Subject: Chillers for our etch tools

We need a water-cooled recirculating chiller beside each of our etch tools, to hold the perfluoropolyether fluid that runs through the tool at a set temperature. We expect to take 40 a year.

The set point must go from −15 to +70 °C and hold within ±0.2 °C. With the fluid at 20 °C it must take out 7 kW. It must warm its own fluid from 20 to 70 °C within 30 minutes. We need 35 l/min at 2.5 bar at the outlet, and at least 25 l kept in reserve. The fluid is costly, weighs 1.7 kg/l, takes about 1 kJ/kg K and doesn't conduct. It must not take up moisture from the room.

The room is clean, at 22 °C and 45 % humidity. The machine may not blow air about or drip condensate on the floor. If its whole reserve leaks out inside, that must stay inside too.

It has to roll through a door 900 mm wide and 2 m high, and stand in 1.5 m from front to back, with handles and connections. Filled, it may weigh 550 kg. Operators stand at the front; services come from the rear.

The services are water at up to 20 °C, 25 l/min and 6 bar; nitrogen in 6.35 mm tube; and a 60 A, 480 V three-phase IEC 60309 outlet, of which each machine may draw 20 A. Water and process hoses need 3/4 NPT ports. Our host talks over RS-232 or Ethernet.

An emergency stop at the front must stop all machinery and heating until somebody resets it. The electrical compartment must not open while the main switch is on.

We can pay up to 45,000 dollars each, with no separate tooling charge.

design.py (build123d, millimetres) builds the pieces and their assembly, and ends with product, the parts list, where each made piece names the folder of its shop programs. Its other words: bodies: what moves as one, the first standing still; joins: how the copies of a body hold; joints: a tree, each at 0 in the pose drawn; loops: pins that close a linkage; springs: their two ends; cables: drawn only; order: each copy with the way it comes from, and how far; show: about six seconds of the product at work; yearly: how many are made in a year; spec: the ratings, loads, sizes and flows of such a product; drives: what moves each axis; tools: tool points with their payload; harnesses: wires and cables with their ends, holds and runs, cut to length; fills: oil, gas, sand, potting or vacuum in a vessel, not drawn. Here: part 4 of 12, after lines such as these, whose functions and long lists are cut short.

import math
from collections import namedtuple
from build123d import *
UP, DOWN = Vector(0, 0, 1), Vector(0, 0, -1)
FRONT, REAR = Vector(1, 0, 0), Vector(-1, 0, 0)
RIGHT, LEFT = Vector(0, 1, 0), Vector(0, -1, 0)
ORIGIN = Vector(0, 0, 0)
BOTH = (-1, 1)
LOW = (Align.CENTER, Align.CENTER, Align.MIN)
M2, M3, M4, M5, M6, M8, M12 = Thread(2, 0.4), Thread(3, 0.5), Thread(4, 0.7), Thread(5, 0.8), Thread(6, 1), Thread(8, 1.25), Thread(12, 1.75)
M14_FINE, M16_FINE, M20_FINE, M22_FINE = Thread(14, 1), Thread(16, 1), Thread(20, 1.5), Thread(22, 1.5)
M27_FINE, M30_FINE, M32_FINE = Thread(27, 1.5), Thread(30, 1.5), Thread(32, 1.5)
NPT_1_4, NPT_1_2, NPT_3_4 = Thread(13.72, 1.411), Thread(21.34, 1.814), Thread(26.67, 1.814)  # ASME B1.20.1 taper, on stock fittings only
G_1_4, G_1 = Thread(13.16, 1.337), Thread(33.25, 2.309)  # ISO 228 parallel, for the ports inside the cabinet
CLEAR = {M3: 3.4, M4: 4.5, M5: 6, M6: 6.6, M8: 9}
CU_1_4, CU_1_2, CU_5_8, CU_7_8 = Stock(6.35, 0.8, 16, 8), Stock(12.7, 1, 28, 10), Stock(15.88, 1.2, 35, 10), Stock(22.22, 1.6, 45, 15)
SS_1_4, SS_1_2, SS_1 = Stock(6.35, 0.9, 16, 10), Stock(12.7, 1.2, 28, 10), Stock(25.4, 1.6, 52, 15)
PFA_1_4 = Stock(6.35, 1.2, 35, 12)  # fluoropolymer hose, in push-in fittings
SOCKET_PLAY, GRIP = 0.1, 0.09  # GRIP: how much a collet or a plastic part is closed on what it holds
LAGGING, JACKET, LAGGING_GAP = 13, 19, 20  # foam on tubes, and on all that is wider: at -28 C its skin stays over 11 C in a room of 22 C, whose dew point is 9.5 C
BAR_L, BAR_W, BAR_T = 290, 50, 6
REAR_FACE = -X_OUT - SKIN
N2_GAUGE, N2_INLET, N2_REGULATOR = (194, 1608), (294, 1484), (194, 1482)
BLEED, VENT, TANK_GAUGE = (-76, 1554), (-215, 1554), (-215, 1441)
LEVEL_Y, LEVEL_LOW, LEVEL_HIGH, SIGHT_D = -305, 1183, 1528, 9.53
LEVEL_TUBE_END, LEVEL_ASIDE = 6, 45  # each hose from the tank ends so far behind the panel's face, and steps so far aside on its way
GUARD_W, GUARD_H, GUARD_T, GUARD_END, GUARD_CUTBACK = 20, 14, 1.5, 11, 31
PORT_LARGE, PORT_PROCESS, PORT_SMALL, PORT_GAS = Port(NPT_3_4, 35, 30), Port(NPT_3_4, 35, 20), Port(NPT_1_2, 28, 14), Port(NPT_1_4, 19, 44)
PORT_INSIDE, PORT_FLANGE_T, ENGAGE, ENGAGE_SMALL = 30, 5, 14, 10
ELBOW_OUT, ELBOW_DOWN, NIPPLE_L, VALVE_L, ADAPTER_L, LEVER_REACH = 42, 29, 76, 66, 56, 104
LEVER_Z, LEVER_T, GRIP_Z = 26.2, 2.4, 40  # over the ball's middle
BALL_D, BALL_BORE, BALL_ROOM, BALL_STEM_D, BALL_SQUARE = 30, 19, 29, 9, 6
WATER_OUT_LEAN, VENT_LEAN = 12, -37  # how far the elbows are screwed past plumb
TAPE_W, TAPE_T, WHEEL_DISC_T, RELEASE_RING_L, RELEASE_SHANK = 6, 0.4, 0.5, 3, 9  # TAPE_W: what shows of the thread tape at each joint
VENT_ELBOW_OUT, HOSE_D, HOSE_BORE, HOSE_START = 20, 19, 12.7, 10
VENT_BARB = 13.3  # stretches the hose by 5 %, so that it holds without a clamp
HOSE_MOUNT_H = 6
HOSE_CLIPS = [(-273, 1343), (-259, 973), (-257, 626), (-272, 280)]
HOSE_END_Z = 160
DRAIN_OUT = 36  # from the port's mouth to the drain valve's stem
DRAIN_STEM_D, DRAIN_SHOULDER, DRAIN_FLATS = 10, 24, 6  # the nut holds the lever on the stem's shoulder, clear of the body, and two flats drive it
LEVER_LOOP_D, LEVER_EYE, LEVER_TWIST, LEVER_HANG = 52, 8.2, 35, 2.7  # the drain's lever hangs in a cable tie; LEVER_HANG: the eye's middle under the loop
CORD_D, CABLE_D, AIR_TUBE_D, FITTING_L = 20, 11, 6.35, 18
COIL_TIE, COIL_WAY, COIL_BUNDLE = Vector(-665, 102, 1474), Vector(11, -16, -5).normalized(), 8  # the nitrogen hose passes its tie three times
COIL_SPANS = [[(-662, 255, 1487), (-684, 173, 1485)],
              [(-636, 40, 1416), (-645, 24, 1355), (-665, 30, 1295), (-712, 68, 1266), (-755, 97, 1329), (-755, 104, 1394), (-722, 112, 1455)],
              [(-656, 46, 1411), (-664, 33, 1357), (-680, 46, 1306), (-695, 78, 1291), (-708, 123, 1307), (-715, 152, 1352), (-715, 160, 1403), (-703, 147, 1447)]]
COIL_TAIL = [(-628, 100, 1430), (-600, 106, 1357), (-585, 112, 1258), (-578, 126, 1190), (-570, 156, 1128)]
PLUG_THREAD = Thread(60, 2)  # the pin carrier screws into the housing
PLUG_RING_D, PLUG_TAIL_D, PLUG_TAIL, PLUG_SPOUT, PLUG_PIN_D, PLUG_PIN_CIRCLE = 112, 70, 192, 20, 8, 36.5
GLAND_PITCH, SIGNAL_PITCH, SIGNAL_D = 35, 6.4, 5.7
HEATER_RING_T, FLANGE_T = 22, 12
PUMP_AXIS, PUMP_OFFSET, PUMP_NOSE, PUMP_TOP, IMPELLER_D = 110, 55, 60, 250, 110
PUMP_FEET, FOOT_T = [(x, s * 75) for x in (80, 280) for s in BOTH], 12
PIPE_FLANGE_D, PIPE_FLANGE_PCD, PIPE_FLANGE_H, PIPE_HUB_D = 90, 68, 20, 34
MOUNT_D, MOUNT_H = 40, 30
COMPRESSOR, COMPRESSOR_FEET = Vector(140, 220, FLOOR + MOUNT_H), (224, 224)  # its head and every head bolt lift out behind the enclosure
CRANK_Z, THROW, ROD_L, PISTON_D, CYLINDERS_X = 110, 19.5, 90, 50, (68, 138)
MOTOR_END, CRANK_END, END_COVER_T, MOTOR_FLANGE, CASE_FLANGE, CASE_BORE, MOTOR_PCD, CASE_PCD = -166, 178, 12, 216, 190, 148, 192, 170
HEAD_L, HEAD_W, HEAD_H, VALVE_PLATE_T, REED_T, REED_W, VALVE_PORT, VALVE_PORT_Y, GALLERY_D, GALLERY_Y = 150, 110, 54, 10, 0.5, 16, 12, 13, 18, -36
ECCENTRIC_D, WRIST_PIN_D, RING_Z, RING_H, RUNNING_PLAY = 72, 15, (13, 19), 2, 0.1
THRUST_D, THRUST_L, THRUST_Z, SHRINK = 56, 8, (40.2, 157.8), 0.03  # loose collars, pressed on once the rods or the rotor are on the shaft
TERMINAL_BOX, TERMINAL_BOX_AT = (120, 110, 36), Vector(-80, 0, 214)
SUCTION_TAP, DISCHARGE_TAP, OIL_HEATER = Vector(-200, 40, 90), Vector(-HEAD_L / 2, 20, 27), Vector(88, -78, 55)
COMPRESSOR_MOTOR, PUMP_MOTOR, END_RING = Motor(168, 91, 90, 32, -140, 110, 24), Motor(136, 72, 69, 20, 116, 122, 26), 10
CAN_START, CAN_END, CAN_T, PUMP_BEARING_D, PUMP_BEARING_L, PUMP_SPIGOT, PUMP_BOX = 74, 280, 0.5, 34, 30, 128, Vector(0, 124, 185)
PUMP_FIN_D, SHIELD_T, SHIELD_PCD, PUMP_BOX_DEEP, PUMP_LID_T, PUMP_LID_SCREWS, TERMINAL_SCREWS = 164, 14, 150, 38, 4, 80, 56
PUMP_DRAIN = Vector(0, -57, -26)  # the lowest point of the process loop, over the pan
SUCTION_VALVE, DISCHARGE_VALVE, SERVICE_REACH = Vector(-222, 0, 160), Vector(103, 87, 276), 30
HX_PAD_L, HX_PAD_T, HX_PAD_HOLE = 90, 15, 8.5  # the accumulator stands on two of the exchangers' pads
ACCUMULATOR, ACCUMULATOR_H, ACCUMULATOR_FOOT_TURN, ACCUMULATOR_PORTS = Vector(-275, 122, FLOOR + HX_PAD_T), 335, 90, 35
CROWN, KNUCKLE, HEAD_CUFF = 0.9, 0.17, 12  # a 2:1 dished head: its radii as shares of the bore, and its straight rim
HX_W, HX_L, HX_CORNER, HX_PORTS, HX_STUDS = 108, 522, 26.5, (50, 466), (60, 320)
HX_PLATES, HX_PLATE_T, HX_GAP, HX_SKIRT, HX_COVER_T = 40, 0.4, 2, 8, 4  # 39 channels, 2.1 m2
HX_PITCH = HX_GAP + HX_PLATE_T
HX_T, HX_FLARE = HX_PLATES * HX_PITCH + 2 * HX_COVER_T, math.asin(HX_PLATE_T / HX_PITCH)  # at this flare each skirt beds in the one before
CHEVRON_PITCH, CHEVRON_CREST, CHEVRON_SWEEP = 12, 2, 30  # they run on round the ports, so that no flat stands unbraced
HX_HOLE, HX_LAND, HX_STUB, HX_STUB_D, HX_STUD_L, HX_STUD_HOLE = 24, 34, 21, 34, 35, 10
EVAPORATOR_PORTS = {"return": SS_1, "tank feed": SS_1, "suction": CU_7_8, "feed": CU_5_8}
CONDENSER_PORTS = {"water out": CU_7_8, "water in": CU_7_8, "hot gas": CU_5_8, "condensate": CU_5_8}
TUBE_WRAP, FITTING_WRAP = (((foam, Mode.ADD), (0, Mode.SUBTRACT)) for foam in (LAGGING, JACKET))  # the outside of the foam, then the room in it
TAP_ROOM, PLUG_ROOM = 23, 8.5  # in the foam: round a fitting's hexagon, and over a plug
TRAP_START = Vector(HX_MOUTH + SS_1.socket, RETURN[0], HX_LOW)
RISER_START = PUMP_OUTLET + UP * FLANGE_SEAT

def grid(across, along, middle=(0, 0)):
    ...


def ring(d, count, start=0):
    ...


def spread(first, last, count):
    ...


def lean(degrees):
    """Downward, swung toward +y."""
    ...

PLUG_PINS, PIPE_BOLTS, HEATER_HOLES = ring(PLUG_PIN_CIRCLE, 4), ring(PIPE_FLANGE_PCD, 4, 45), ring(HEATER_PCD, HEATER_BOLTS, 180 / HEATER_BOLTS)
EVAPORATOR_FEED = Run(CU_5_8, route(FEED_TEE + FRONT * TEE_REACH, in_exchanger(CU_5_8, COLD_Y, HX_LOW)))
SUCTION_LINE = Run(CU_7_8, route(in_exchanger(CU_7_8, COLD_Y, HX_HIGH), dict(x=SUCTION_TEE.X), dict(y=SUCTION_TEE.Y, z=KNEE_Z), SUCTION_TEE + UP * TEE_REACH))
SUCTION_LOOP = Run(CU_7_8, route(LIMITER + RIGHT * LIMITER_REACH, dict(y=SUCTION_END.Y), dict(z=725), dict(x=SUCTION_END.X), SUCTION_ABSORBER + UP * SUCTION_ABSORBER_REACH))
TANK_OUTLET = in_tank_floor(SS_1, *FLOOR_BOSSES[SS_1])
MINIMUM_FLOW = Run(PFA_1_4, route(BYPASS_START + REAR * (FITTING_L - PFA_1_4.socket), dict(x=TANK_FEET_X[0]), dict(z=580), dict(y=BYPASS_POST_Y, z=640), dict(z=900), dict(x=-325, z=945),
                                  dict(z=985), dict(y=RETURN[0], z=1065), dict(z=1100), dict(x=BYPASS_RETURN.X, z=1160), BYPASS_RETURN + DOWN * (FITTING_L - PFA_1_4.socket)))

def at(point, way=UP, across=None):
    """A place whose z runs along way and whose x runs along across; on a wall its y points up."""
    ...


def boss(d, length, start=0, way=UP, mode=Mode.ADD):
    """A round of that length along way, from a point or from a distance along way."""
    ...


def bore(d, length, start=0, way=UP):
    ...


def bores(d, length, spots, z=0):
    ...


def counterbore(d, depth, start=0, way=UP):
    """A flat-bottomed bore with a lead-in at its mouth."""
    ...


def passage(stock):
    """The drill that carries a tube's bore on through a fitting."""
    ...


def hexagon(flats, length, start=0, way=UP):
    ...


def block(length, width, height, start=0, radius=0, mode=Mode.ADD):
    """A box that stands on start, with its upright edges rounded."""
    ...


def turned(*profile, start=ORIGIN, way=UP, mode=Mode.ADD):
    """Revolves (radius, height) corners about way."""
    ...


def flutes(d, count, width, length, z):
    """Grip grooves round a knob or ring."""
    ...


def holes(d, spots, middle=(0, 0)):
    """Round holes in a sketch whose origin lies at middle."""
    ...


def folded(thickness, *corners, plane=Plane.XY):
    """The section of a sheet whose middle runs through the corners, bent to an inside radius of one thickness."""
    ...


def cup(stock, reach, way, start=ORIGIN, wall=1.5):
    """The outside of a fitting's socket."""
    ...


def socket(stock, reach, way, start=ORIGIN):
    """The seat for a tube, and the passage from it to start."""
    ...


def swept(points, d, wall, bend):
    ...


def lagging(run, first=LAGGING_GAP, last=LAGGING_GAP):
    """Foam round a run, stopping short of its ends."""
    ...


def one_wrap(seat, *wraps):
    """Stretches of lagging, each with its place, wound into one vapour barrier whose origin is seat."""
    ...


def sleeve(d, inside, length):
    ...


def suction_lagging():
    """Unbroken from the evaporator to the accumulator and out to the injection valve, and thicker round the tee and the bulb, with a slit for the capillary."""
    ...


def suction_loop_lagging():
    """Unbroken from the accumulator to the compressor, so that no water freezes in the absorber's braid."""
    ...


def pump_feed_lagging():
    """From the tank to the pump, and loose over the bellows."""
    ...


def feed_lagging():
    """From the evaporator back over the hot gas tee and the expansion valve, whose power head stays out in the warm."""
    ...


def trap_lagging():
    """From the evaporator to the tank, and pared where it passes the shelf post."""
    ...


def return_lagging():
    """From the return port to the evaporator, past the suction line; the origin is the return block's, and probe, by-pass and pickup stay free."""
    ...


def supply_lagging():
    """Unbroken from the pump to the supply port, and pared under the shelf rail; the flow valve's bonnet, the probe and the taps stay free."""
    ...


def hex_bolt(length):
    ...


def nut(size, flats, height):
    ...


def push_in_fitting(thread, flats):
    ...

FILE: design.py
def make_ethernet_socket():
    with BuildPart() as part:
        boss(40, 4)
        boss(M27_FINE.d, 40, -24)
        block(12, 10, 14, 2, mode=Mode.SUBTRACT)
    return part.part


def make_ethernet_cap():
    with BuildPart() as cap:
        boss(33, 18, 4)
        fillet(cap.edges().filter_by(GeomType.CIRCLE).sort_by(Axis.Z)[-1], 2)
        flutes(34, 12, 3, 14, 4)
        boss(8, 3, 22)
        bore(M27_FINE.d, 14, 4)
    return cap.part


def make_ethernet_nut():
    return nut(M27_FINE, 32, 5)


def gland(size, flats, cable):
    with BuildPart() as part:
        boss(0.9 * flats, 0.85 * flats)
        fillet(part.edges().filter_by(GeomType.CIRCLE).sort_by(Axis.Z)[-1], 0.15 * flats)
        hexagon(flats, 6)
        hexagon(0.95 * flats, 0.3 * flats, 9)
        boss(size.d, 12, -12)
        bore(cable, 60, -12)
    return part.part


def make_cord_gland():
    return gland(M32_FINE, 40, CORD_D)


def make_cord_gland_nut():
    return nut(M32_FINE, 40, 6)


def make_cable_gland():
    return gland(M20_FINE, 24, CABLE_D)


def make_signal_gland():
    return gland(M20_FINE, 24, SIGNAL_D)


def make_screen_gland():
    """Its contact ring earths the cable's screen all round, which goes on unbroken to the board."""
    return make_signal_gland()


def make_screen_gland_nut():
    return make_cable_gland_nut()


def make_cable_gland_nut():
    return nut(M20_FINE, 26, 5)


def make_plug_body():
    """IEC 60309, 60 A; z runs from the cord toward the pins, and is 0 at the middle of the locking ring."""
    tail = -PLUG_TAIL
    with BuildPart() as body:
        turned((0, tail - PLUG_SPOUT), (19, tail - PLUG_SPOUT), (21, tail + 20), (33, tail + 20), (36, -32), (45, -28), (46, -13), (44, -13), (44, -6), (0, -6))
        block(PLUG_TAIL_D + 10, PLUG_TAIL_D, 38, tail, radius=30)
        bore(PLUG_THREAD.d, 16, -22)
        bores(10, 14, [(s * 31, 0) for s in BOTH], tail)  # wells of the cord clamp's screws
    return body.part


def make_plug_ring():
    with BuildPart() as part:
        turned((44, -13), (52, -13), (54, -6), (PLUG_RING_D / 2, -6), (PLUG_RING_D / 2, 12), (50, 12), (50, -6), (44, -6))
        bores(9, 14, ring(PLUG_RING_D + 5, 18), -6)
    return part.part


def make_plug_shroud():
    with BuildPart() as shroud:
        turned((0, -6), (43, -6), (43, 0), (35, 0), (35, 70), (31.5, 70), (31.5, 4), (0, 4))
        boss(PLUG_THREAD.d, 14, -20)
        bores(PLUG_PIN_D - GRIP, 10, PLUG_PINS, -6)
    return shroud.part


def make_plug_pin():
    with BuildPart() as pin:
        boss(PLUG_PIN_D, 66, -6)
        fillet(pin.edges().filter_by(GeomType.CIRCLE).sort_by(Axis.Z)[-1], 3)
    return pin.part


# ---- Fittings outside the rear panel; z = 0 is the mouth that each screws into

def make_street_elbow():
    """Its female end looks along +x."""
    corner, bend = Vector(0, 0, ELBOW_OUT), 16
    with BuildPart() as elbow:
        add(swept([corner + DOWN * (bend + 6), corner, corner + FRONT * (bend + 2)], 29, 5, bend))
        boss(NPT_3_4.d, ENGAGE + ELBOW_OUT - bend - 3, -ENGAGE)
        turned((12.5, 7), (14, 7), (16.5, 14), (17, ELBOW_DOWN - 7), (18.5, ELBOW_DOWN - 5), (18.5, ELBOW_DOWN - 1), (17.5, ELBOW_DOWN), (12.5, ELBOW_DOWN), start=corner, way=FRONT)
        bore(19, ENGAGE + ELBOW_OUT - bend - 3, -ENGAGE)
        bore(NPT_3_4.d, ENGAGE + 1, corner + FRONT * ELBOW_DOWN, REAR)
    return elbow.part


def make_pipe_nipple():
    return sleeve(NPT_3_4.d, 20.9, NIPPLE_L)


def make_thread_tape():
    return sleeve(NPT_3_4.d + 2 * TAPE_T, NPT_3_4.d, TAPE_W)


def make_hose_adapter():
    with BuildPart() as adapter:
        hexagon(36, ADAPTER_L + ENGAGE, -ENGAGE)
        turned((8, -ENGAGE), (NPT_3_4.d / 2, -ENGAGE), (NPT_3_4.d / 2, 7), (17.5, 7), (20, 9), (20, 33), (17.5, 35), (12, 36), (12, 40), (10.5, 41), (10.5, 43), (12, 44),
               (12, 47), (11, 48), (11, ADAPTER_L - 1), (10, ADAPTER_L), (8, ADAPTER_L), mode=Mode.INTERSECT)
    return adapter.part


def make_ball_valve_body():
    """The bore runs along x, the stem along z."""
    with BuildPart() as body:
        turned((0, -20), (16, -20), (20.5, -18), (20.5, -12), (18.5, -11), (18.5, 13), (15.8, 18), (0, 18), way=FRONT)
        boss(17, LEVER_Z - 0.2)
        for way in (FRONT, REAR):
            hexagon(32, 16, VALVE_L / 2 - 16, way)
        for way in (FRONT, REAR):
            bore(BALL_BORE, VALVE_L / 2, 0, way)
            bore(NPT_3_4.d, ENGAGE + 1, VALVE_L / 2 - ENGAGE - 1, way)
        bore(BALL_D + 0.4, BALL_ROOM, -BALL_ROOM / 2, FRONT)
        bore(BALL_STEM_D + RUNNING_PLAY, LEVER_Z)
    return body.part


def make_ball_valve_seat():
    """Its cone touches the ball, whose middle is the origin."""
    inner, outer = BALL_BORE / 2, BALL_D / 2 + 0.2
    with BuildPart() as seat:
        turned((inner, BALL_ROOM / 2), (inner, 11.9), (13.5, 7.4), (outer, 7.4), (outer, BALL_ROOM / 2))
    return seat.part


def make_valve_ball():
    """With its stem; the bore lies along x."""
    with BuildPart() as ball:
        Sphere(BALL_D / 2, rotation=(0, 90, 0))
        bore(BALL_BORE, BALL_D, -BALL_D / 2, FRONT)
        boss(BALL_STEM_D, LEVER_Z - 12, 12)
        block(BALL_SQUARE, BALL_SQUARE, LEVER_T, LEVER_Z)
        boss(M5.d, 6, LEVER_Z + LEVER_T)
    return ball.part


def make_ball_valve_lever():
    root = LEVER_Z + LEVER_T / 2
    with BuildPart() as lever:
        extrude(folded(LEVER_T, (0, root), (14, root), (28, GRIP_Z), (LEVER_REACH - 8, GRIP_Z), plane=Plane.XZ), 8, both=True)
        boss(21, LEVER_T, LEVER_Z)
        block(BALL_SQUARE + RUNNING_PLAY, BALL_SQUARE + RUNNING_PLAY, LEVER_T, LEVER_Z, mode=Mode.SUBTRACT)
        bore(3.5, GRIP_Z, (21, 0, 0))  # for a tag
    return lever.part


def make_ball_valve_grip():
    with BuildPart() as grip:
        block(LEVER_REACH - 32, 20, 5, (LEVER_REACH / 2 + 16, 0, GRIP_Z - 2.5), radius=6)
        block(LEVER_REACH - 36, 16 - GRIP, LEVER_T - GRIP, (LEVER_REACH / 2 + 10, 0, GRIP_Z - (LEVER_T - GRIP) / 2), mode=Mode.SUBTRACT)
    return grip.part


def make_drain_valve_body():
    """An angle plug valve: the outlet looks along -y, the stem along +y."""
    middle = Vector(0, 0, DRAIN_OUT)
    with BuildPart() as body:
        boss(NPT_1_2.d, ENGAGE + 12, -ENGAGE)
        hexagon(27, 7, 12)
        turned((0, 19), (15, 19), (15, DRAIN_OUT + 15), (14, DRAIN_OUT + 16), (0, DRAIN_OUT + 16))
        block(24, 35, 24, (0, 1.5, DRAIN_OUT - 12), radius=2)
        boss(15, 23, middle, RIGHT)
        for side in BOTH:  # lugs beside the neck
            block(4, 6, 6, (side * 10, 20, DRAIN_OUT - 3))
        boss(NPT_1_2.d, 36, middle, LEFT)
        bore(11, ENGAGE + DRAIN_OUT, -ENGAGE)
        bore(11, 36, middle, LEFT)
        bore(DRAIN_STEM_D + RUNNING_PLAY, 23, middle, RIGHT)
        bore(20.1, 20.2, middle + LEFT * 10.1, RIGHT)
    return body.part


def make_drain_valve_stem():
    with BuildPart() as stem:
        boss(M8.d, 36)
        block(M8.d, DRAIN_FLATS, 36, mode=Mode.INTERSECT)
        boss(DRAIN_STEM_D, DRAIN_SHOULDER)
        boss(20, 20, -10)
        bore(11, 16, -12)
        bore(10, 12, 0, FRONT)
    return stem.part


def make_drain_cap():
    with BuildPart() as cap:
        turned((0, 24), (13, 24), (14, 8), (16, 7), (16, 0), (0, 0))
        bore(NPT_1_2.d, ENGAGE)
    return cap.part


def make_drain_lever_tie():
    """Round the valve's neck and through the eye of its lever, which is kept off the stem so that the drain isn't opened by chance."""
    with BuildPart() as tie:
        boss(LEVER_LOOP_D + 2.4, 3.6, -1.8)
        block(6, 5, 6, (0, LEVER_LOOP_D / 2 + 3, -3))
        bore(LEVER_LOOP_D, 3.6, -1.8)
    return tie.part


def make_drain_lever():
    """Hangs by its eye, with its length along +x."""
    with BuildPart() as lever:
        boss(15, 2, -1)
        block(84, 8, 2, (46, 0, -1))
        block(68, 11, 5, (58, 0, -2.5), radius=4)
        with BuildSketch():
            Circle(LEVER_EYE / 2)
            Rectangle(LEVER_EYE, DRAIN_FLATS + RUNNING_PLAY, mode=Mode.INTERSECT)
        extrude(amount=1, both=True, mode=Mode.SUBTRACT)
    return lever.part


def barb(d, start, count, corner):
    """A hose tail along +x: ridges 4 apart, each with a lead-in."""
    teeth = [point for k in range(count) for point in ((d / 2, start + 4 * k), (d / 2, start + 4 * k + 1.5), (0.45 * d, start + 4 * k + 4))]
    turned((0, start), *teeth, (0, start + 4 * count), start=corner, way=FRONT)


def make_vent_elbow():
    """Its barb looks along +x."""
    corner = Vector(0, 0, VENT_ELBOW_OUT)
    with BuildPart() as elbow:
        boss(NPT_1_2.d, ENGAGE + 2, -ENGAGE)
        hexagon(24, 7, 2)
        boss(16, VENT_ELBOW_OUT + 9)
        fillet(elbow.edges().filter_by(GeomType.CIRCLE).sort_by(Axis.Z)[-1], 6)
        boss(15, HOSE_START, corner, FRONT)
        barb(VENT_BARB, HOSE_START, 6, corner)
        bore(10, ENGAGE + VENT_ELBOW_OUT + 5, -ENGAGE)
        bore(9, 34, corner, FRONT)
    return elbow.part


VENT_CORNER = Vector(REAR_FACE - PORT_SMALL.proud - VENT_ELBOW_OUT, *VENT)
HOSE_X = REAR_FACE - HOSE_MOUNT_H - HOSE_D / 2


def drape(points, first_way, last_way):
    """The path of a hose through the points: two tangent arcs from each to the next."""
    ways = [first_way, *[((b - a).normalized() + (c - b).normalized()).normalized() for a, b, c in zip(points, points[1:], points[2:])], last_way]
    for start, stop, leaving, arriving in zip(points, points[1:], ways, ways[1:]):
        chord = stop - start
        along = chord.dot(leaving + arriving)
        leg = chord.length ** 2 / (along + math.hypot(along, (leaving - arriving).length * chord.length))
        middle = (start + stop + (leaving - arriving) * leg) / 2
        TangentArc(middle, stop, tangent=TangentArc(start, middle, tangent=leaving) % 1)

def make_vent_hose():
    """Its origin is the corner of the vent elbow."""
    out = lean(VENT_LEAN)
    with BuildPart() as hose:
        with BuildLine() as path:
            last = Line(out * HOSE_START, out * 36)
            for y, z in HOSE_CLIPS:
                clip = Vector(HOSE_X, y, z) - VENT_CORNER
                drape([last @ 1, clip + UP * 16], last % 1, DOWN)
                last = Line(clip + UP * 16, clip + DOWN * (z - HOSE_END_Z if (y, z) == HOSE_CLIPS[-1] else 16))
        with BuildSketch(Plane(out * HOSE_START, z_dir=out)):
            Circle(HOSE_D / 2)
            Circle(HOSE_BORE / 2, mode=Mode.SUBTRACT)
        sweep(path=path.line)
    return hose.part


def make_nitrogen_hose():
    """The supply hose, coiled twice; its origin is the middle of its tie."""
    mouth = Vector(REAR_FACE - PORT_GAS.proud - FITTING_L, *N2_INLET) - COIL_TIE
    with BuildPart() as hose:
        with BuildLine() as path:
            last = Line(mouth + FRONT * ENGAGE, mouth + REAR * 5)
            for span, spot in zip(COIL_SPANS, ring(COIL_BUNDLE, 3, 60)):
                tied = (at(ORIGIN, COIL_WAY) * Pos(*spot)).position
                drape([last @ 1, *[Vector(p) - COIL_TIE for p in span], tied - COIL_WAY * 4], last % 1, COIL_WAY)
                last = Line(tied - COIL_WAY * 4, tied + COIL_WAY * 4)
            drape([last @ 1, *[Vector(p) - COIL_TIE for p in COIL_TAIL]], COIL_WAY, lean(30))
        with BuildSketch(Plane(mouth + FRONT * ENGAGE, z_dir=REAR)):
            Circle(AIR_TUBE_D / 2)
            Circle(2, mode=Mode.SUBTRACT)
        sweep(path=path.line)
    return hose.part


def make_coil_tie():
    inside, aside = COIL_BUNDLE + AIR_TUBE_D, COIL_WAY.cross(UP).normalized()
    with BuildPart() as tie:
        boss(inside + 2.4, 4.8, -2.4, COIL_WAY)
        with Locations(at(aside * (inside / 2 + 3), DOWN, aside)):
            Box(6, 8, 7)
            Box(1.2, 4.8, 175, align=LOW)
        bore(inside, 20, -10, COIL_WAY)
    return tie.part


def make_inlet_fitting():
    with BuildPart() as fitting:
        add(push_in_fitting(NPT_1_4, 15))
        bore(AIR_TUBE_D - GRIP, ENGAGE, FITTING_L - ENGAGE)
        bore(RELEASE_SHANK, RELEASE_RING_L, FITTING_L - RELEASE_RING_L)
    return fitting.part


def make_release_ring():
    with BuildPart() as part:
        boss(12, RELEASE_RING_L)
        boss(RELEASE_SHANK, RELEASE_RING_L, 0, DOWN)
        bore(AIR_TUBE_D + 0.2, 2 * RELEASE_RING_L, -RELEASE_RING_L)
    return part.part


def make_tie_mount():
    with BuildPart() as mount:
        block(28, 28, 2, radius=2)
        block(10, 12, HOSE_MOUNT_H)
        block(10, 5.4, 2, 2, mode=Mode.SUBTRACT)
    return mount.part


def make_hose_tie():
    """Round the hose and under the mount's bridge."""
    middle = HOSE_MOUNT_H + HOSE_D / 2
    with BuildPart() as tie:
        with BuildSketch(Plane.XZ):
            for grow, mode in ((1, Mode.ADD), (0, Mode.SUBTRACT)):
                with Locations((0, middle)):
                    Circle(HOSE_D / 2 + grow, mode=mode)
                with Locations((0, 8)):
                    Rectangle(10 + 2 * grow, 8 + 2 * grow, mode=mode)
            with Locations((HOSE_D / 2 + 4, middle)):
                Rectangle(7, 6)
        extrude(amount=2.4, both=True)
    return tie.part


LEVEL_OUT, LEVEL_SEAT, SIGHT_BORE = 8.5, 8, 6.35  # the sight tube's axis over the guard's web, its ends from the elbows' corners, and its bore


def make_level_elbow():
    """A bulkhead elbow: the hose from the tank is pushed into its collet, and the sight tube onto its barb, along +x."""
    corner = Vector(0, 0, LEVEL_OUT)
    with BuildPart() as elbow:
        boss(11, LEVEL_OUT + 5.5)
        fillet(elbow.edges().filter_by(GeomType.CIRCLE).sort_by(Axis.Z)[-1], 4.5)
        boss(16.5, 1.5)
        boss(M14_FINE.d, 17.5, 0, DOWN)
        boss(8.5, LEVEL_SEAT, corner, FRONT)
        boss(11.5, 1.5, corner + FRONT * (LEVEL_SEAT - 1.5), FRONT)
        barb(SIGHT_BORE + GRIP, LEVEL_SEAT, 4, corner)
        bore(6, LEVEL_OUT + GUARD_T + LEVEL_TUBE_END + 2.5, corner + UP * 2.5, DOWN)
        bore(PFA_1_4.d - GRIP, PFA_1_4.socket, GUARD_T + LEVEL_TUBE_END, DOWN)
        bore(4, LEVEL_SEAT + 16, corner, FRONT)
    return elbow.part


def make_ear_clamp():
    with BuildPart() as clamp:
        for grow, mode in ((1, Mode.ADD), (0, Mode.SUBTRACT)):
            boss(SIGHT_D + grow, 6, mode=mode)
            block(3.5 + grow, 3 + grow, 6, (SIGHT_D / 2 + 1, 0, 0), mode=mode)
    return clamp.part


def make_level_elbow_nut():
    return nut(M14_FINE, 18, 4)


def make_sight_tube():
    return sleeve(SIGHT_D, SIGHT_BORE, LEVEL_HIGH - LEVEL_LOW - 2 * LEVEL_SEAT)


# ---- Induction motors; z is the shaft

def stator_core(motor):
    """Laminations and winding as one"""
    with BuildPart() as core:
        boss(0.9 * motor.d, motor.length + 2 * motor.overhang, motor.start - motor.overhang)
        bore(motor.bore + 3, motor.length + 2 * motor.overhang, motor.start - motor.overhang)
        chamfer(core.edges().filter_by(GeomType.CIRCLE), motor.overhang / 3)
        boss(motor.d, motor.length, motor.start)
        bore(motor.bore, motor.length, motor.start)
    return core.part


def terminal_board():
    with BuildPart() as board:
        block(70, 44, 8, radius=4)
        with Locations(UP * 8), GridLocations(20, 22, 3, 2):
            Cylinder(M6.d / 2, 16, align=LOW)
        with Locations(UP * 8), Locations(*ring(TERMINAL_SCREWS, 2)):
            CounterBoreHole(CLEAR[M4] / 2, 4.5, 4)
    return board.part


# ---- Compressor; the origin lies under the middle of its feet, and the crank runs along x

CRANK = Vector(0, 0, CRANK_Z)
DECK_OF_BLOCK = CRANK_Z + THROW + ROD_L + 25  # the top of the cylinders
BLOCK_X = sum(CYLINDERS_X) / 2
CYLINDERS = [(x - BLOCK_X, 0) for x in CYLINDERS_X]  # the head's parts have their origin between them, on the top of the block
HEAD_BOLTS, VALVE_PLATE_TOP = grid(128, 72) + grid(50, 95), REED_T + VALVE_PLATE_T
MOTOR_BOLTS = [CRANK + Vector(MOTOR_END - END_COVER_T, y, z) for y, z in ring(MOTOR_PCD, 8, 22.5)]
CASE_BOLTS = [CRANK + Vector(CRANK_END + END_COVER_T, y, z) for y, z in ring(CASE_PCD, 6)]
COVER_BOLTS, COVER_TAP = ((MOTOR_BOLTS, FRONT), (CASE_BOLTS, REAR)), 16
OIL_GLASS = Vector(BLOCK_X, 92, CRANK_Z - 40)


def cover_bolt_holes(d):
    for heads, way in COVER_BOLTS:
        with Locations(*[at(head, way) for head in heads]):
            Cylinder(d / 2, END_COVER_T + COVER_TAP, align=LOW, mode=Mode.SUBTRACT)


def make_compressor_housing():
    """Suction gas cools the motor, and rises through a gallery beside the cylinders."""
    motor, case, gallery = COMPRESSOR_MOTOR.d / 2, CASE_BORE / 2, Vector(-10, GALLERY_Y, CRANK_Z + 80)
    with BuildPart() as housing:
        turned((0, MOTOR_END), (MOTOR_FLANGE / 2, MOTOR_END), (MOTOR_FLANGE / 2, MOTOR_END + 16), (motor + 12, MOTOR_END + 16), (motor + 12, 20), (case + 10, 34),
               (case + 10, CRANK_END - 16), (CASE_FLANGE / 2, CRANK_END - 16), (CASE_FLANGE / 2, CRANK_END), (0, CRANK_END), start=CRANK, way=FRONT)
        for x in spread(-124, 1, 6):
            boss(206, 5, CRANK + FRONT * x, FRONT)  # cooling ribs
        block(HEAD_L - 2, HEAD_W, DECK_OF_BLOCK - CRANK_Z, (BLOCK_X, 0, CRANK_Z), radius=20)
        block(100, 90, 30, TERMINAL_BOX_AT + DOWN * 30, radius=8)
        boss(GALLERY_D + 16, 66, gallery + REAR * 13, FRONT)
        boss(36, 40, OIL_GLASS, LEFT)
        boss(22, 40, OIL_HEATER, RIGHT)
        for side in BOTH:
            block(44, COMPRESSOR_FEET[1] + 36, FOOT_T, (side * COMPRESSOR_FEET[0] / 2, 0, 0), radius=12)
            block(30, 110, 50, (side * COMPRESSOR_FEET[0] / 2, 0, 0))
        boss(44, 12, (4, 14, CRANK_Z + 110), RIGHT)  # lifting eye
        bore(20, 12, (4, 14, CRANK_Z + 114), RIGHT)
        bores(CLEAR[M8], FOOT_T, grid(*COMPRESSOR_FEET))
        turned((0, MOTOR_END), (motor, MOTOR_END), (motor, 4), (20, 4), (20, 40), (case, 40), (case, CRANK_END), (0, CRANK_END), start=CRANK, way=FRONT, mode=Mode.SUBTRACT)
        bores(PISTON_D, DECK_OF_BLOCK - CRANK_Z, [(x, 0) for x in CYLINDERS_X], CRANK_Z)
        bore(GALLERY_D - 1, 30, gallery, DOWN)
        bore(GALLERY_D, BLOCK_X + 20 - gallery.X, gallery + REAR * 10, FRONT)
        bore(GALLERY_D - 1, DECK_OF_BLOCK, (BLOCK_X, GALLERY_Y, gallery.Z))
        for side in BOTH:
            bore(6, 40, CRANK + UP * side * (case - 6), FRONT)  # vent and oil return
        bores(M8.d, 14, [(BLOCK_X + x, y) for x, y in HEAD_BOLTS], DECK_OF_BLOCK - 14)
        cover_bolt_holes(M8.d)
        bore(24, 45, OIL_GLASS, LEFT)
        bore(10, 45, OIL_HEATER, RIGHT)
    return housing.part


def make_compressor_motor_cover():
    back, face = MOTOR_END - END_COVER_T, SUCTION_TAP.X
    with BuildPart() as cover:
        turned((0, face), (70, face), (87, back - 6), (87, back), (MOTOR_FLANGE / 2, back), (MOTOR_FLANGE / 2, MOTOR_END), (0, MOTOR_END), start=CRANK, way=FRONT)
        block(20, 60, 60, SUCTION_VALVE + Vector(32, 0, -30))
        turned((0, face + 12), (66, face + 12), (79, back + 3), (79, MOTOR_END), (0, MOTOR_END), start=CRANK, way=FRONT, mode=Mode.SUBTRACT)
        cover_bolt_holes(CLEAR[M8])
        bore(20, 50, SUCTION_VALVE, FRONT)
        bore(NPT_1_4.d, 14, SUCTION_TAP, FRONT)
    return cover.part


def make_compressor_bearing_cover():
    back = CRANK_END + END_COVER_T
    with BuildPart() as cover:
        turned((20, CRANK_END - 12), (30, CRANK_END - 12), (34, CRANK_END - 6), (CASE_BORE / 2, CRANK_END - 6), (CASE_BORE / 2, CRANK_END), (CASE_FLANGE / 2, CRANK_END),
               (CASE_FLANGE / 2, back), (50, back), (40, back + 12), (0, back + 12), (0, back + 4), (20, back + 4), start=CRANK, way=FRONT)
        cover_bolt_holes(CLEAR[M8])
    return cover.part


def make_compressor_head_bolt():
    return hex_bolt(65)


def make_oil_glass():
    with BuildPart() as glass:
        boss(24, 8, OIL_GLASS + LEFT * 3, LEFT)
    return glass.part


def make_crankcase_heater():
    """Keeps refrigerant out of the oil at a standstill; z = 0 is the mouth of its pocket."""
    with BuildPart() as heater:
        boss(10, 105, 0, DOWN)
        boss(16, 20)
    return heater.part


def head_outline():
    RectangleRounded(HEAD_L, HEAD_W, 20)
    holes(CLEAR[M8], HEAD_BOLTS)


def head_rooms(mode):
    """The suction room lies toward -y, the discharge room toward +y."""
    with GridLocations(0, 45, 1, 2):
        RectangleRounded(104, 39, 6, mode=mode)


def make_cylinder_gasket():
    with BuildPart() as gasket:
        with BuildSketch():
            head_outline()
            holes(PISTON_D + 1, CYLINDERS)
            holes(GALLERY_D, [(0, GALLERY_Y)])
            with Locations(*[(x, -24) for x, _ in CYLINDERS]):
                SlotOverall(40.4, REED_W + 0.4, rotation=90, mode=Mode.SUBTRACT)
        extrude(amount=REED_T)
    return gasket.part


def make_suction_reed():
    """Its root is clamped between block and valve plate; its tip bends down into the cylinder."""
    with BuildPart() as reed:
        with BuildSketch(), Locations((0, -24)):
            SlotOverall(40, REED_W, rotation=90)
        extrude(amount=REED_T)
    return reed.part


def make_valve_plate():
    with BuildPart() as plate:
        with BuildSketch(Plane.XY.offset(REED_T)):
            head_outline()
            holes(VALVE_PORT, [(x, s * VALVE_PORT_Y) for x, _ in CYLINDERS for s in BOTH])
            holes(GALLERY_D, [(0, GALLERY_Y)])
        extrude(amount=VALVE_PLATE_T)
    return plate.part


def make_discharge_reed():
    with BuildPart() as reed:
        with BuildSketch(Plane.XY.offset(VALVE_PLATE_TOP)), Locations((0, 22.5)):
            SlotOverall(36, REED_W, rotation=90)
        extrude(amount=REED_T)
    return reed.part


def make_reed_stop():
    """Holds the discharge reed's root and limits its lift."""
    seat = VALVE_PLATE_TOP + REED_T
    with BuildPart() as stop:
        extrude(folded(3, (40, seat + 1.5), (26, seat + 1.5), (6, seat + 4.5), plane=Plane.YZ), REED_W / 2, both=True)
        hexagon(8, 3.5, (0, 33, seat + 3))
    return stop.part


def make_head_gasket():
    with BuildPart() as gasket:
        with BuildSketch(Plane.XY.offset(VALVE_PLATE_TOP)):
            head_outline()
            head_rooms(Mode.SUBTRACT)
        extrude(amount=REED_T)
    return gasket.part


def make_compressor_head():
    foot = VALVE_PLATE_TOP + REED_T
    with BuildPart() as head:
        block(HEAD_L, HEAD_W, HEAD_H - foot, foot, radius=20)
        chamfer(head.edges().group_by(Axis.Z)[-1], 1)
        block(50, 20, 38, (0, DISCHARGE_VALVE.Y - 32, foot + 2))
        with BuildSketch(Plane.XY.offset(foot)):
            head_rooms(Mode.ADD)
        extrude(amount=31, mode=Mode.SUBTRACT)
        bores(CLEAR[M8], HEAD_H, HEAD_BOLTS)
        bore(14, 30, (0, 40, DISCHARGE_VALVE.Z - DECK_OF_BLOCK), RIGHT)
        bore(NPT_1_4.d, 30, DISCHARGE_TAP, FRONT)
    return head.part


def make_compressor_terminal_box():
    length, width, height = TERMINAL_BOX
    with BuildPart() as box:
        block(length, width, height, radius=8)
        hexagon(24, 18, (0, -width / 2, height / 2), LEFT)
        block(length - 6, width - 6, height, 3, radius=5, mode=Mode.SUBTRACT)
    return box.part


def make_compressor_terminal_lid():
    length, width, height = TERMINAL_BOX
    with BuildPart() as lid:
        block(length, width, 3, height, radius=8)
        block(length - 6, width - 6, 2, height - 2, radius=5)
    return lid.part


def make_compressor_terminal_board():
    return terminal_board()


def make_compressor_stator():
    with BuildPart() as stator:
        add(stator_core(COMPRESSOR_MOTOR))
        flutes(COMPRESSOR_MOTOR.d + 4, 6, 18, COMPRESSOR_MOTOR.length, COMPRESSOR_MOTOR.start)
    return stator.part


def make_compressor_rotor():
    """Laminations and cast cage as one"""
    motor = COMPRESSOR_MOTOR
    with BuildPart() as rotor:
        boss(motor.rotor, motor.length + 2 * END_RING, motor.start - END_RING)
        bore(motor.shaft, motor.length, motor.start)
        for z in (motor.start - END_RING, motor.start + motor.length):
            bore(0.6 * motor.rotor, END_RING, z)
        block(8.4, 10, motor.length, (motor.shaft / 2 - 1, 0, motor.start), mode=Mode.SUBTRACT)
    return rotor.part


def make_rotor_key():
    with BuildPart() as key:
        block(8, 10, 70, (COMPRESSOR_MOTOR.shaft / 2 - 1, 0, COMPRESSOR_MOTOR.start + 20))
    return key.part


def make_main_bearing():
    return sleeve(40, COMPRESSOR_MOTOR.shaft + RUNNING_PLAY, 24)


def make_crankshaft():
    """z is its axis, and the first throw points along +x. Each rod slides onto its eccentric from the nearer end."""
    with BuildPart() as shaft:
        boss(COMPRESSOR_MOTOR.shaft, 340, -150)
        for z, side in zip(CYLINDERS_X, (1, -1)):
            boss(ECCENTRIC_D, 22, (side * THROW, 0, z - 11))
        bore(8, 170, 22)  # oil way, with a cross hole to each journal
        for z in (28, *CYLINDERS_X, CRANK_END):
            bore(4, ECCENTRIC_D, UP * z, RIGHT)
        add(make_rotor_key(), mode=Mode.SUBTRACT)
    return shaft.part


def make_crank_collar():
    return sleeve(THRUST_D, COMPRESSOR_MOTOR.shaft - SHRINK, THRUST_L)


def make_oil_slinger():
    """Goes on the crank's end last; its hub is the second thrust collar."""
    with BuildPart() as disc:
        boss(CASE_BORE - 8, 1.5, THRUST_L - 2)
        boss(THRUST_D, THRUST_L)
        bore(COMPRESSOR_MOTOR.shaft - SHRINK, THRUST_L)
    return disc.part


def make_connecting_rod():
    with BuildPart() as rod:
        boss(ECCENTRIC_D + 14, 20, -10)
        block(ROD_L, 16, 12, (ROD_L / 2, 0, -6))
        boss(26, 20, (ROD_L, 0, -10))
        bore(ECCENTRIC_D + RUNNING_PLAY, 20, -10)
        bore(WRIST_PIN_D + RUNNING_PLAY, 20, (ROD_L, 0, -10))
    return rod.part


def make_piston():
    """Its pin lies along x through the origin."""
    with BuildPart() as piston:
        boss(PISTON_D - 2 * RUNNING_PLAY, 40, -16)
        for z in RING_Z:
            boss(PISTON_D - RUNNING_PLAY, RING_H, z)  # its rings
        block(20.4, 38, 32, -16, radius=3, mode=Mode.SUBTRACT)
        bore(WRIST_PIN_D, PISTON_D, -PISTON_D / 2, FRONT)
    return piston.part


def make_wrist_pin():
    with BuildPart() as pin:
        boss(WRIST_PIN_D, 44, -22, FRONT)
        bore(9, 44, -22, FRONT)
    return pin.part


def service_valve(stock):
    """Its flange looks along +x, its socket along +z."""
    with BuildPart() as valve:
        block(32, 32, 44, -22, radius=4)
        block(8, 50, 36, (18, 0, -18))
        cup(stock, SERVICE_REACH, UP, wall=2.5)
        hexagon(20, 26, 22, DOWN)  # cap over the spindle
        hexagon(14, 18, 16, REAR)  # cap on the 1/4 flare service port
        socket(stock, SERVICE_REACH + 10, UP, DOWN * 10)
        bore(stock.d - 4, 22, 0, FRONT)
    return valve.part


def make_suction_service_valve():
    return service_valve(CU_7_8)


def make_discharge_service_valve():
    return service_valve(CU_5_8)


def make_mount_stud_plate():
    with BuildPart() as plate:
        boss(MOUNT_D, 2)
        boss(M8.d, 20, -20)
    return plate.part


def make_mount_rubber():
    with BuildPart() as rubber:
        boss(MOUNT_D, MOUNT_H - 4, 2)
        bore(14, 10, MOUNT_H - 12)
    return rubber.part


def make_mount_nut_plate():
    with BuildPart() as plate:
        boss(MOUNT_D, 2, MOUNT_H - 2)
        boss(14, 12, MOUNT_H - 12)
        bore(M8.d, 10, MOUNT_H - 10)
    return plate.part


# ---- Pump; z is its axis and runs from the impeller toward the motor, y points up

PUMP_LID, PUMP_TERMINALS = at(PUMP_BOX, RIGHT), at(PUMP_BOX + LEFT * PUMP_BOX_DEEP, RIGHT)
PUMP_BOX_SCREWS = [PUMP_TERMINALS * Pos(spot) for spot in ring(TERMINAL_SCREWS, 2)] + [PUMP_LID * Pos(spot) for spot in grid(PUMP_LID_SCREWS, PUMP_LID_SCREWS)]


def make_pump_casing():
    outlet, top = Vector(PUMP_OFFSET, 0, 0), PUMP_TOP - PUMP_AXIS
    with BuildPart() as casing:
        turned((0, -PUMP_NOSE), (PIPE_FLANGE_D / 2, -PUMP_NOSE), (PIPE_FLANGE_D / 2, FLANGE_T - PUMP_NOSE), (22, FLANGE_T - PUMP_NOSE), (24, -26), (68, -20), (78, -10), (78, 14), (88, 14), (88, 26), (0, 26))
        boss(36, top, outlet, RIGHT)
        boss(PIPE_FLANGE_D, FLANGE_T, outlet + RIGHT * top, LEFT)
        boss(22, ENGAGE, PUMP_DRAIN)
        bore(G_1_4.d, ENGAGE, PUMP_DRAIN)
        turned((0, -PUMP_NOSE), (12, -PUMP_NOSE), (16, -20), (19.3, -20), (19.3, -12), (64, -12), (70, -6), (70, 8), (PUMP_SPIGOT / 2, 14), (PUMP_SPIGOT / 2, 26), (0, 26), mode=Mode.SUBTRACT)
        bore(22, top, outlet, RIGHT)
        for u, v in PIPE_BOLTS:
            bore(M8.d, FLANGE_T, (u, v, -PUMP_NOSE))
            bore(M8.d, FLANGE_T, outlet + Vector(u, top, v), LEFT)
    return casing.part


def make_pump_motor():
    """Frame and front bearing housing; a drilling lets fluid from behind the impeller into the can, and the hollow shaft leads it back."""
    spigot, seat = PUMP_SPIGOT / 2, CAN_START - PUMP_BEARING_L
    with BuildPart() as motor:
        turned((0, 14), (spigot, 14), (spigot, 17.7), (spigot - 2.8, 17.7), (spigot - 2.8, 22.3), (spigot, 22.3), (spigot, 26), (88, 26), (88, 38), (50, 40), (50, 60), (76, 62),
               (76, CAN_END), (0, CAN_END))
        for z in spread(100, 260, 9):
            boss(PUMP_FIN_D, 4, z)
        boss(PUMP_FIN_D, SHIELD_T, CAN_END - SHIELD_T)
        for x, y in ring(164, 8, 22.5):
            hexagon(10, 6, (x, y, 37))
        block(90, 64, 90, PUMP_BOX + Vector(0, -32, -45), radius=3)
        with BuildSketch(Plane(PUMP_LID)):
            RectangleRounded(82, 82, 14)
        extrude(amount=-PUMP_BOX_DEEP, mode=Mode.SUBTRACT)
        for screw in PUMP_BOX_SCREWS:
            bore(M4.d, 8, screw.position, LEFT)
        for z in sorted({x for x, _ in PUMP_FEET}):
            block(180, FOOT_T, 36, (0, FOOT_T / 2 - PUMP_AXIS, z - 18))
            block(80, 50, 14, (0, 25 - PUMP_AXIS, z - 14))
        for z, x in PUMP_FEET:
            bore(CLEAR[M8], FOOT_T, (x, -PUMP_AXIS, z), RIGHT)
        bore(PUMP_MOTOR.shaft + 2, seat)
        bore(PUMP_BEARING_D, PUMP_BEARING_L, seat)
        bore(PUMP_MOTOR.d, CAN_END - CAN_START, CAN_START)
        bore(4, CAN_START, (0, 28, 0))
        bores(M6.d, SHIELD_T, ring(SHIELD_PCD, 6), CAN_END - SHIELD_T)
    return motor.part


def make_pump_end_shield():
    with BuildPart() as shield:
        turned((0, 0), (PUMP_FIN_D / 2, 0), (PUMP_FIN_D / 2, SHIELD_T), (54, SHIELD_T), (26, 42), (0, 44), start=UP * CAN_END)
        bores(CLEAR[M6], SHIELD_T, ring(SHIELD_PCD, 6), CAN_END)
        bore(PUMP_BEARING_D, PUMP_BEARING_L, CAN_END)
        bore(PUMP_MOTOR.shaft + 8, PUMP_BEARING_L + 6, CAN_END)
    return shield.part


def make_pump_terminal_lid():
    with BuildPart() as lid:
        block(90, 90, PUMP_LID_T, radius=3)
        hexagon(24, 18, PUMP_LID_T)
        bores(CLEAR[M4], PUMP_LID_T, grid(PUMP_LID_SCREWS, PUMP_LID_SCREWS))
    return lid.part


def make_pump_terminal_board():
    return terminal_board()


def make_pump_o_ring():
    with BuildPart() as seal:
        with Locations(UP * 20):
            Torus(PUMP_SPIGOT / 2 - 1.4, 1.75)
    return seal.part


def make_pump_stator():
    return stator_core(PUMP_MOTOR)


def make_pump_can():
    return sleeve(PUMP_MOTOR.bore, PUMP_MOTOR.bore - 2 * CAN_T, CAN_END - CAN_START)


def make_pump_bearing():
    with BuildPart() as bearing:
        add(sleeve(PUMP_BEARING_D, PUMP_MOTOR.shaft + RUNNING_PLAY, PUMP_BEARING_L))
        flutes(PUMP_MOTOR.shaft, 3, 3, PUMP_BEARING_L, 0)
    return bearing.part


def make_pump_rotor():
    """Laminations, cage and their welded can as one"""
    with BuildPart() as rotor:
        boss(PUMP_MOTOR.rotor + 2 * CAN_T, PUMP_MOTOR.length + 2 * END_RING + 6, PUMP_MOTOR.start - END_RING - 3)
        bore(PUMP_MOTOR.shaft, CAN_END)
    return rotor.part


def impeller_seat(mode):
    """A round with two flats, by which the shaft drives the impeller."""
    with BuildSketch() as outline:
        Circle(8)
        Rectangle(14, 16, mode=Mode.INTERSECT)
    extrude(outline.sketch, 12, mode=mode)


def make_pump_shaft():
    with BuildPart() as shaft:
        boss(PUMP_MOTOR.shaft, CAN_END + PUMP_BEARING_L - 10, 12)
        impeller_seat(Mode.ADD)
        boss(M12.d, 9, 0, DOWN)
        bore(5, CAN_END + 2 * PUMP_BEARING_L, -9)
    return shaft.part


def make_pump_collar():
    return sleeve(PUMP_BEARING_D, PUMP_MOTOR.shaft - SHRINK, THRUST_L)


def casing_lagging():
    """Round the casing, the bearing housing and both pairs of flanges."""
    outlet, top, flange, tube = Vector(PUMP_OFFSET, 0, 0), PUMP_TOP - PUMP_AXIS, PIPE_FLANGE_D / 2, SS_1.d + LAGGING
    with BuildPart() as jacket:
        for foam, mode in FITTING_WRAP:
            nose, face = -PUMP_NOSE - PIPE_FLANGE_H - foam, PUMP_DRAIN.Z - PLUG_ROOM - foam
            turned((0, nose), (flange + foam, nose), (flange + foam, face), (88 + foam, face), (88 + foam, 44 + foam), (0, 44 + foam), mode=mode)
            boss(36 + 2 * foam, top, outlet, RIGHT, mode)
            boss(2 * (flange + foam), FLANGE_T + PIPE_FLANGE_H + 2 * foam, outlet + RIGHT * (top - FLANGE_T - foam), RIGHT, mode)
        bore(100, 60)
        bore(4 * PUMP_AXIS, JACKET, 60)
        bore(tube, 2 * PUMP_NOSE, 0, DOWN)
        bore(tube, top, outlet + RIGHT * top, RIGHT)
    return jacket.part


def make_pump_lagging():
    """Unbroken from the tank over the pump to the supply port, and out along the by-pass."""
    return one_wrap(PUMP_SEAT, (PUMP_SEAT, casing_lagging()), (Pos(TANK_OUTLET), pump_feed_lagging()), (Pos(RISER_START), supply_lagging()),
                    (Pos(MINIMUM_FLOW.points[0]), lagging(MINIMUM_FLOW, PFA_1_4.socket, PFA_1_4.socket + JACKET - FITTING_L)))


def make_end_shield_lagging():
    """The coolant in the can reaches the rear bearing; only the finned frame, which the winding warms, stays bare."""
    with BuildPart() as cap:
        for foam, mode in FITTING_WRAP:
            rim = PUMP_FIN_D / 2 + foam
            turned((0, 0), (rim, 0), (rim, SHIELD_T + 7 + foam), (26 + foam, 44 + foam), (0, 44 + foam), start=UP * CAN_END, mode=mode)
        block(2 * PUMP_AXIS, FOOT_T, SHIELD_T + 7 + JACKET, (0, FOOT_T / 2 - PUMP_AXIS, CAN_END), mode=Mode.SUBTRACT)
    return cap.part


def make_impeller():
    tip = IMPELLER_D / 2
    with BuildPart() as impeller:
        turned((0, 0), (12, 0), (16, 4), (tip, 4), (tip, 7), (16, 9), (14, 12), (0, 12))
        with BuildSketch(mode=Mode.PRIVATE) as vane:
            with BuildLine():
                RadiusArc((19, 0), Vector(tip - 1.5, 0).rotate(Axis.Z, -85), 42)
            trace(line_width=3)
        with BuildSketch(Plane.XY.offset(-3)), PolarLocations(0, 6):
            add(vane.sketch)
        extrude(amount=7, dir=UP)
        turned((16, -19), (19, -19), (19, -8), (tip, -6), (tip, -3), (16, -3))  # front shroud and wear ring
        impeller_seat(Mode.SUBTRACT)
    return impeller.part


def make_impeller_nut():
    """Its thread is left-handed, so that running tightens it."""
    return nut(M12, 18, 6)

# ---- Plate exchangers; the long side runs along y, and the stack grows along z

def plate_form(lift, rim):
    """The room over a channel plate's underside (lift 0) or upper face (lift one thickness), up to the height rim."""
    inset, flank = lift / HX_PLATE_T * HX_GAP * math.tan(HX_FLARE), CHEVRON_PITCH / 2 - CHEVRON_CREST
    slope = math.degrees(math.atan2(HX_GAP, flank))
    with BuildPart(mode=Mode.PRIVATE) as ridges:
        with BuildSketch(Plane.YZ):
            with Locations((CHEVRON_PITCH, lift)), GridLocations(CHEVRON_PITCH, 0, HX_L // CHEVRON_PITCH + 4, 1):
                Trapezoid(CHEVRON_PITCH - CHEVRON_CREST, HX_GAP, slope, align=(Align.CENTER, Align.MIN))
        extrude(amount=0.6 * HX_W, dir=FRONT.rotate(Axis.Z, -CHEVRON_SWEEP))
        mirror(about=Plane.YZ)
        with Locations(*[(x, y, lift) for x, y in grid(*HX_PORTS) if x < 0]):
            Cone(HX_LAND / 2, HX_LAND / 2 + flank, HX_GAP, align=LOW, mode=Mode.SUBTRACT)
    with BuildPart(mode=Mode.PRIVATE) as room:
        with BuildSketch(Plane.XY.offset(lift)):
            RectangleRounded(HX_W - 2 * inset, HX_L - 2 * inset, HX_CORNER - inset)
        extrude(amount=rim - lift)
        draft(room.faces().filter_by(Axis.Z, reverse=True), Plane.XY.offset(lift), -math.degrees(HX_FLARE))
        add(ridges.part, mode=Mode.SUBTRACT)
        with Locations(*[(x, y, lift) for x, y in grid(*HX_PORTS) if x > 0]):
            Cone(HX_LAND / 2 + flank, HX_LAND / 2, HX_GAP, align=LOW, mode=Mode.SUBTRACT)
    return room.part


def make_channel_plate():
    """Every second plate is turned half round: the chevrons cross, and the raised lands shut each channel to one pair of ports."""
    with BuildPart() as plate:
        add(plate_form(0, HX_SKIRT))
        add(plate_form(HX_PLATE_T, HX_SKIRT), mode=Mode.SUBTRACT)
        bores(HX_HOLE, HX_PITCH, grid(*HX_PORTS))
    return plate.part


def exchanger_cover(z, rings):
    """rings: the height of the two that shut the ports to the dead room between an end plate and its cover."""
    block(HX_W - 1, HX_L - 1, HX_COVER_T, z, radius=HX_CORNER - 0.5)
    for u, v in grid(*HX_PORTS):
        if u > 0:
            boss(HX_LAND, HX_GAP, (u, v, rings))
            bore(HX_HOLE, HX_GAP, (u, v, rings))


def make_exchanger_back():
    with BuildPart() as cover:
        exchanger_cover(0, HX_COVER_T)
        for u, v in grid(*HX_STUDS):
            boss(M8.d, HX_STUD_L, (u, v, 0), DOWN)
    return cover.part


def exchanger_front(ports):
    with BuildPart() as cover:
        exchanger_cover(HX_T - HX_COVER_T, HX_T - HX_COVER_T - HX_GAP)
        for stock, (u, v) in zip(ports.values(), grid(*HX_PORTS)):
            mouth = Vector(u, v, HX_T + HX_STUB)
            boss(HX_STUB_D, HX_STUB, mouth, DOWN)
            bore(passage(stock), HX_STUB + HX_COVER_T, mouth, DOWN)
            counterbore(stock.d + SOCKET_PLAY, stock.socket, mouth, DOWN)
    return cover.part


def make_evaporator_front():
    return exchanger_front(EVAPORATOR_PORTS)


def make_condenser_front():
    return exchanger_front(CONDENSER_PORTS)


def make_exchanger_pad():
    """Keeps the cold from the frame, and leaves room for foam behind the evaporator and under the accumulator."""
    with BuildPart() as pad:
        block(HX_PAD_L, BAR_W, HX_PAD_T)
        bores(HX_PAD_HOLE, HX_PAD_T, ring(HX_STUDS[0], 2))
    return pad.part


def stack_outline(grow):
    """So much larger than the rims of the skirts."""
    grow += HX_SKIRT * math.tan(HX_FLARE)
    RectangleRounded(HX_W + 2 * grow, HX_L + 2 * grow, HX_CORNER + grow)


def make_evaporator_lagging():
    """One vapour barrier: behind the back cover, round the skirts, over their rims onto the front cover, up the stubs, out along the feed, the return and the tube to the tank,
    and along the suction line over the accumulator to the compressor."""
    seat = HX_SEATS["evaporator"]
    with BuildPart() as jacket:
        with BuildSketch(Plane.XY.offset(-JACKET)):
            stack_outline(JACKET)
        extrude(amount=JACKET + HX_T + HX_STUB)
        for side in BOTH:
            block(HX_PAD_L, BAR_W, HX_PAD_T, (0, side * HX_STUDS[1] / 2, -HX_PAD_T), mode=Mode.SUBTRACT)
            block(BAR_L, BAR_W, BAR_T, (0, side * HX_STUDS[1] / 2, -HX_PAD_T - BAR_T), mode=Mode.SUBTRACT)
        with BuildSketch():
            stack_outline(0)
        extrude(amount=HX_T + HX_COVER_T, mode=Mode.SUBTRACT)
        block(HX_W - 1, HX_L - 1, HX_COVER_T, HX_T, radius=HX_CORNER)
        bores(HX_STUB_D, HX_STUB, grid(*HX_PORTS), HX_T)
    return one_wrap(seat, (seat, jacket.part), (Pos(EVAPORATOR_FEED.points[0]), feed_lagging()), (Pos(TRAP_START), trap_lagging()), (RETURN_SEAT, return_lagging()),
                    (Pos(SUCTION_LINE.points[0]), suction_lagging()), (Pos(ACCUMULATOR), accumulator_lagging()), (Pos(SUCTION_LOOP.points[0]), suction_loop_lagging()))


# ---- Receiver and accumulator, bought as certified vessels; heights count from the underside of the foot

def head_arcs(vessel):
    """The centres of a head's crown and knuckle as (radius, height over the outside of its pole), and the angle at which the two meet."""
    inside = vessel.d - 2 * vessel.wall
    angle = math.asin((0.5 - KNUCKLE) / (CROWN - KNUCKLE))
    crown = Vector(0, CROWN * inside + vessel.wall)
    return crown, crown + Vector(math.sin(angle), -math.cos(angle)) * (CROWN - KNUCKLE) * inside, math.degrees(angle)


def head_depth(vessel):
    return head_arcs(vessel)[1].Y + HEAD_CUFF
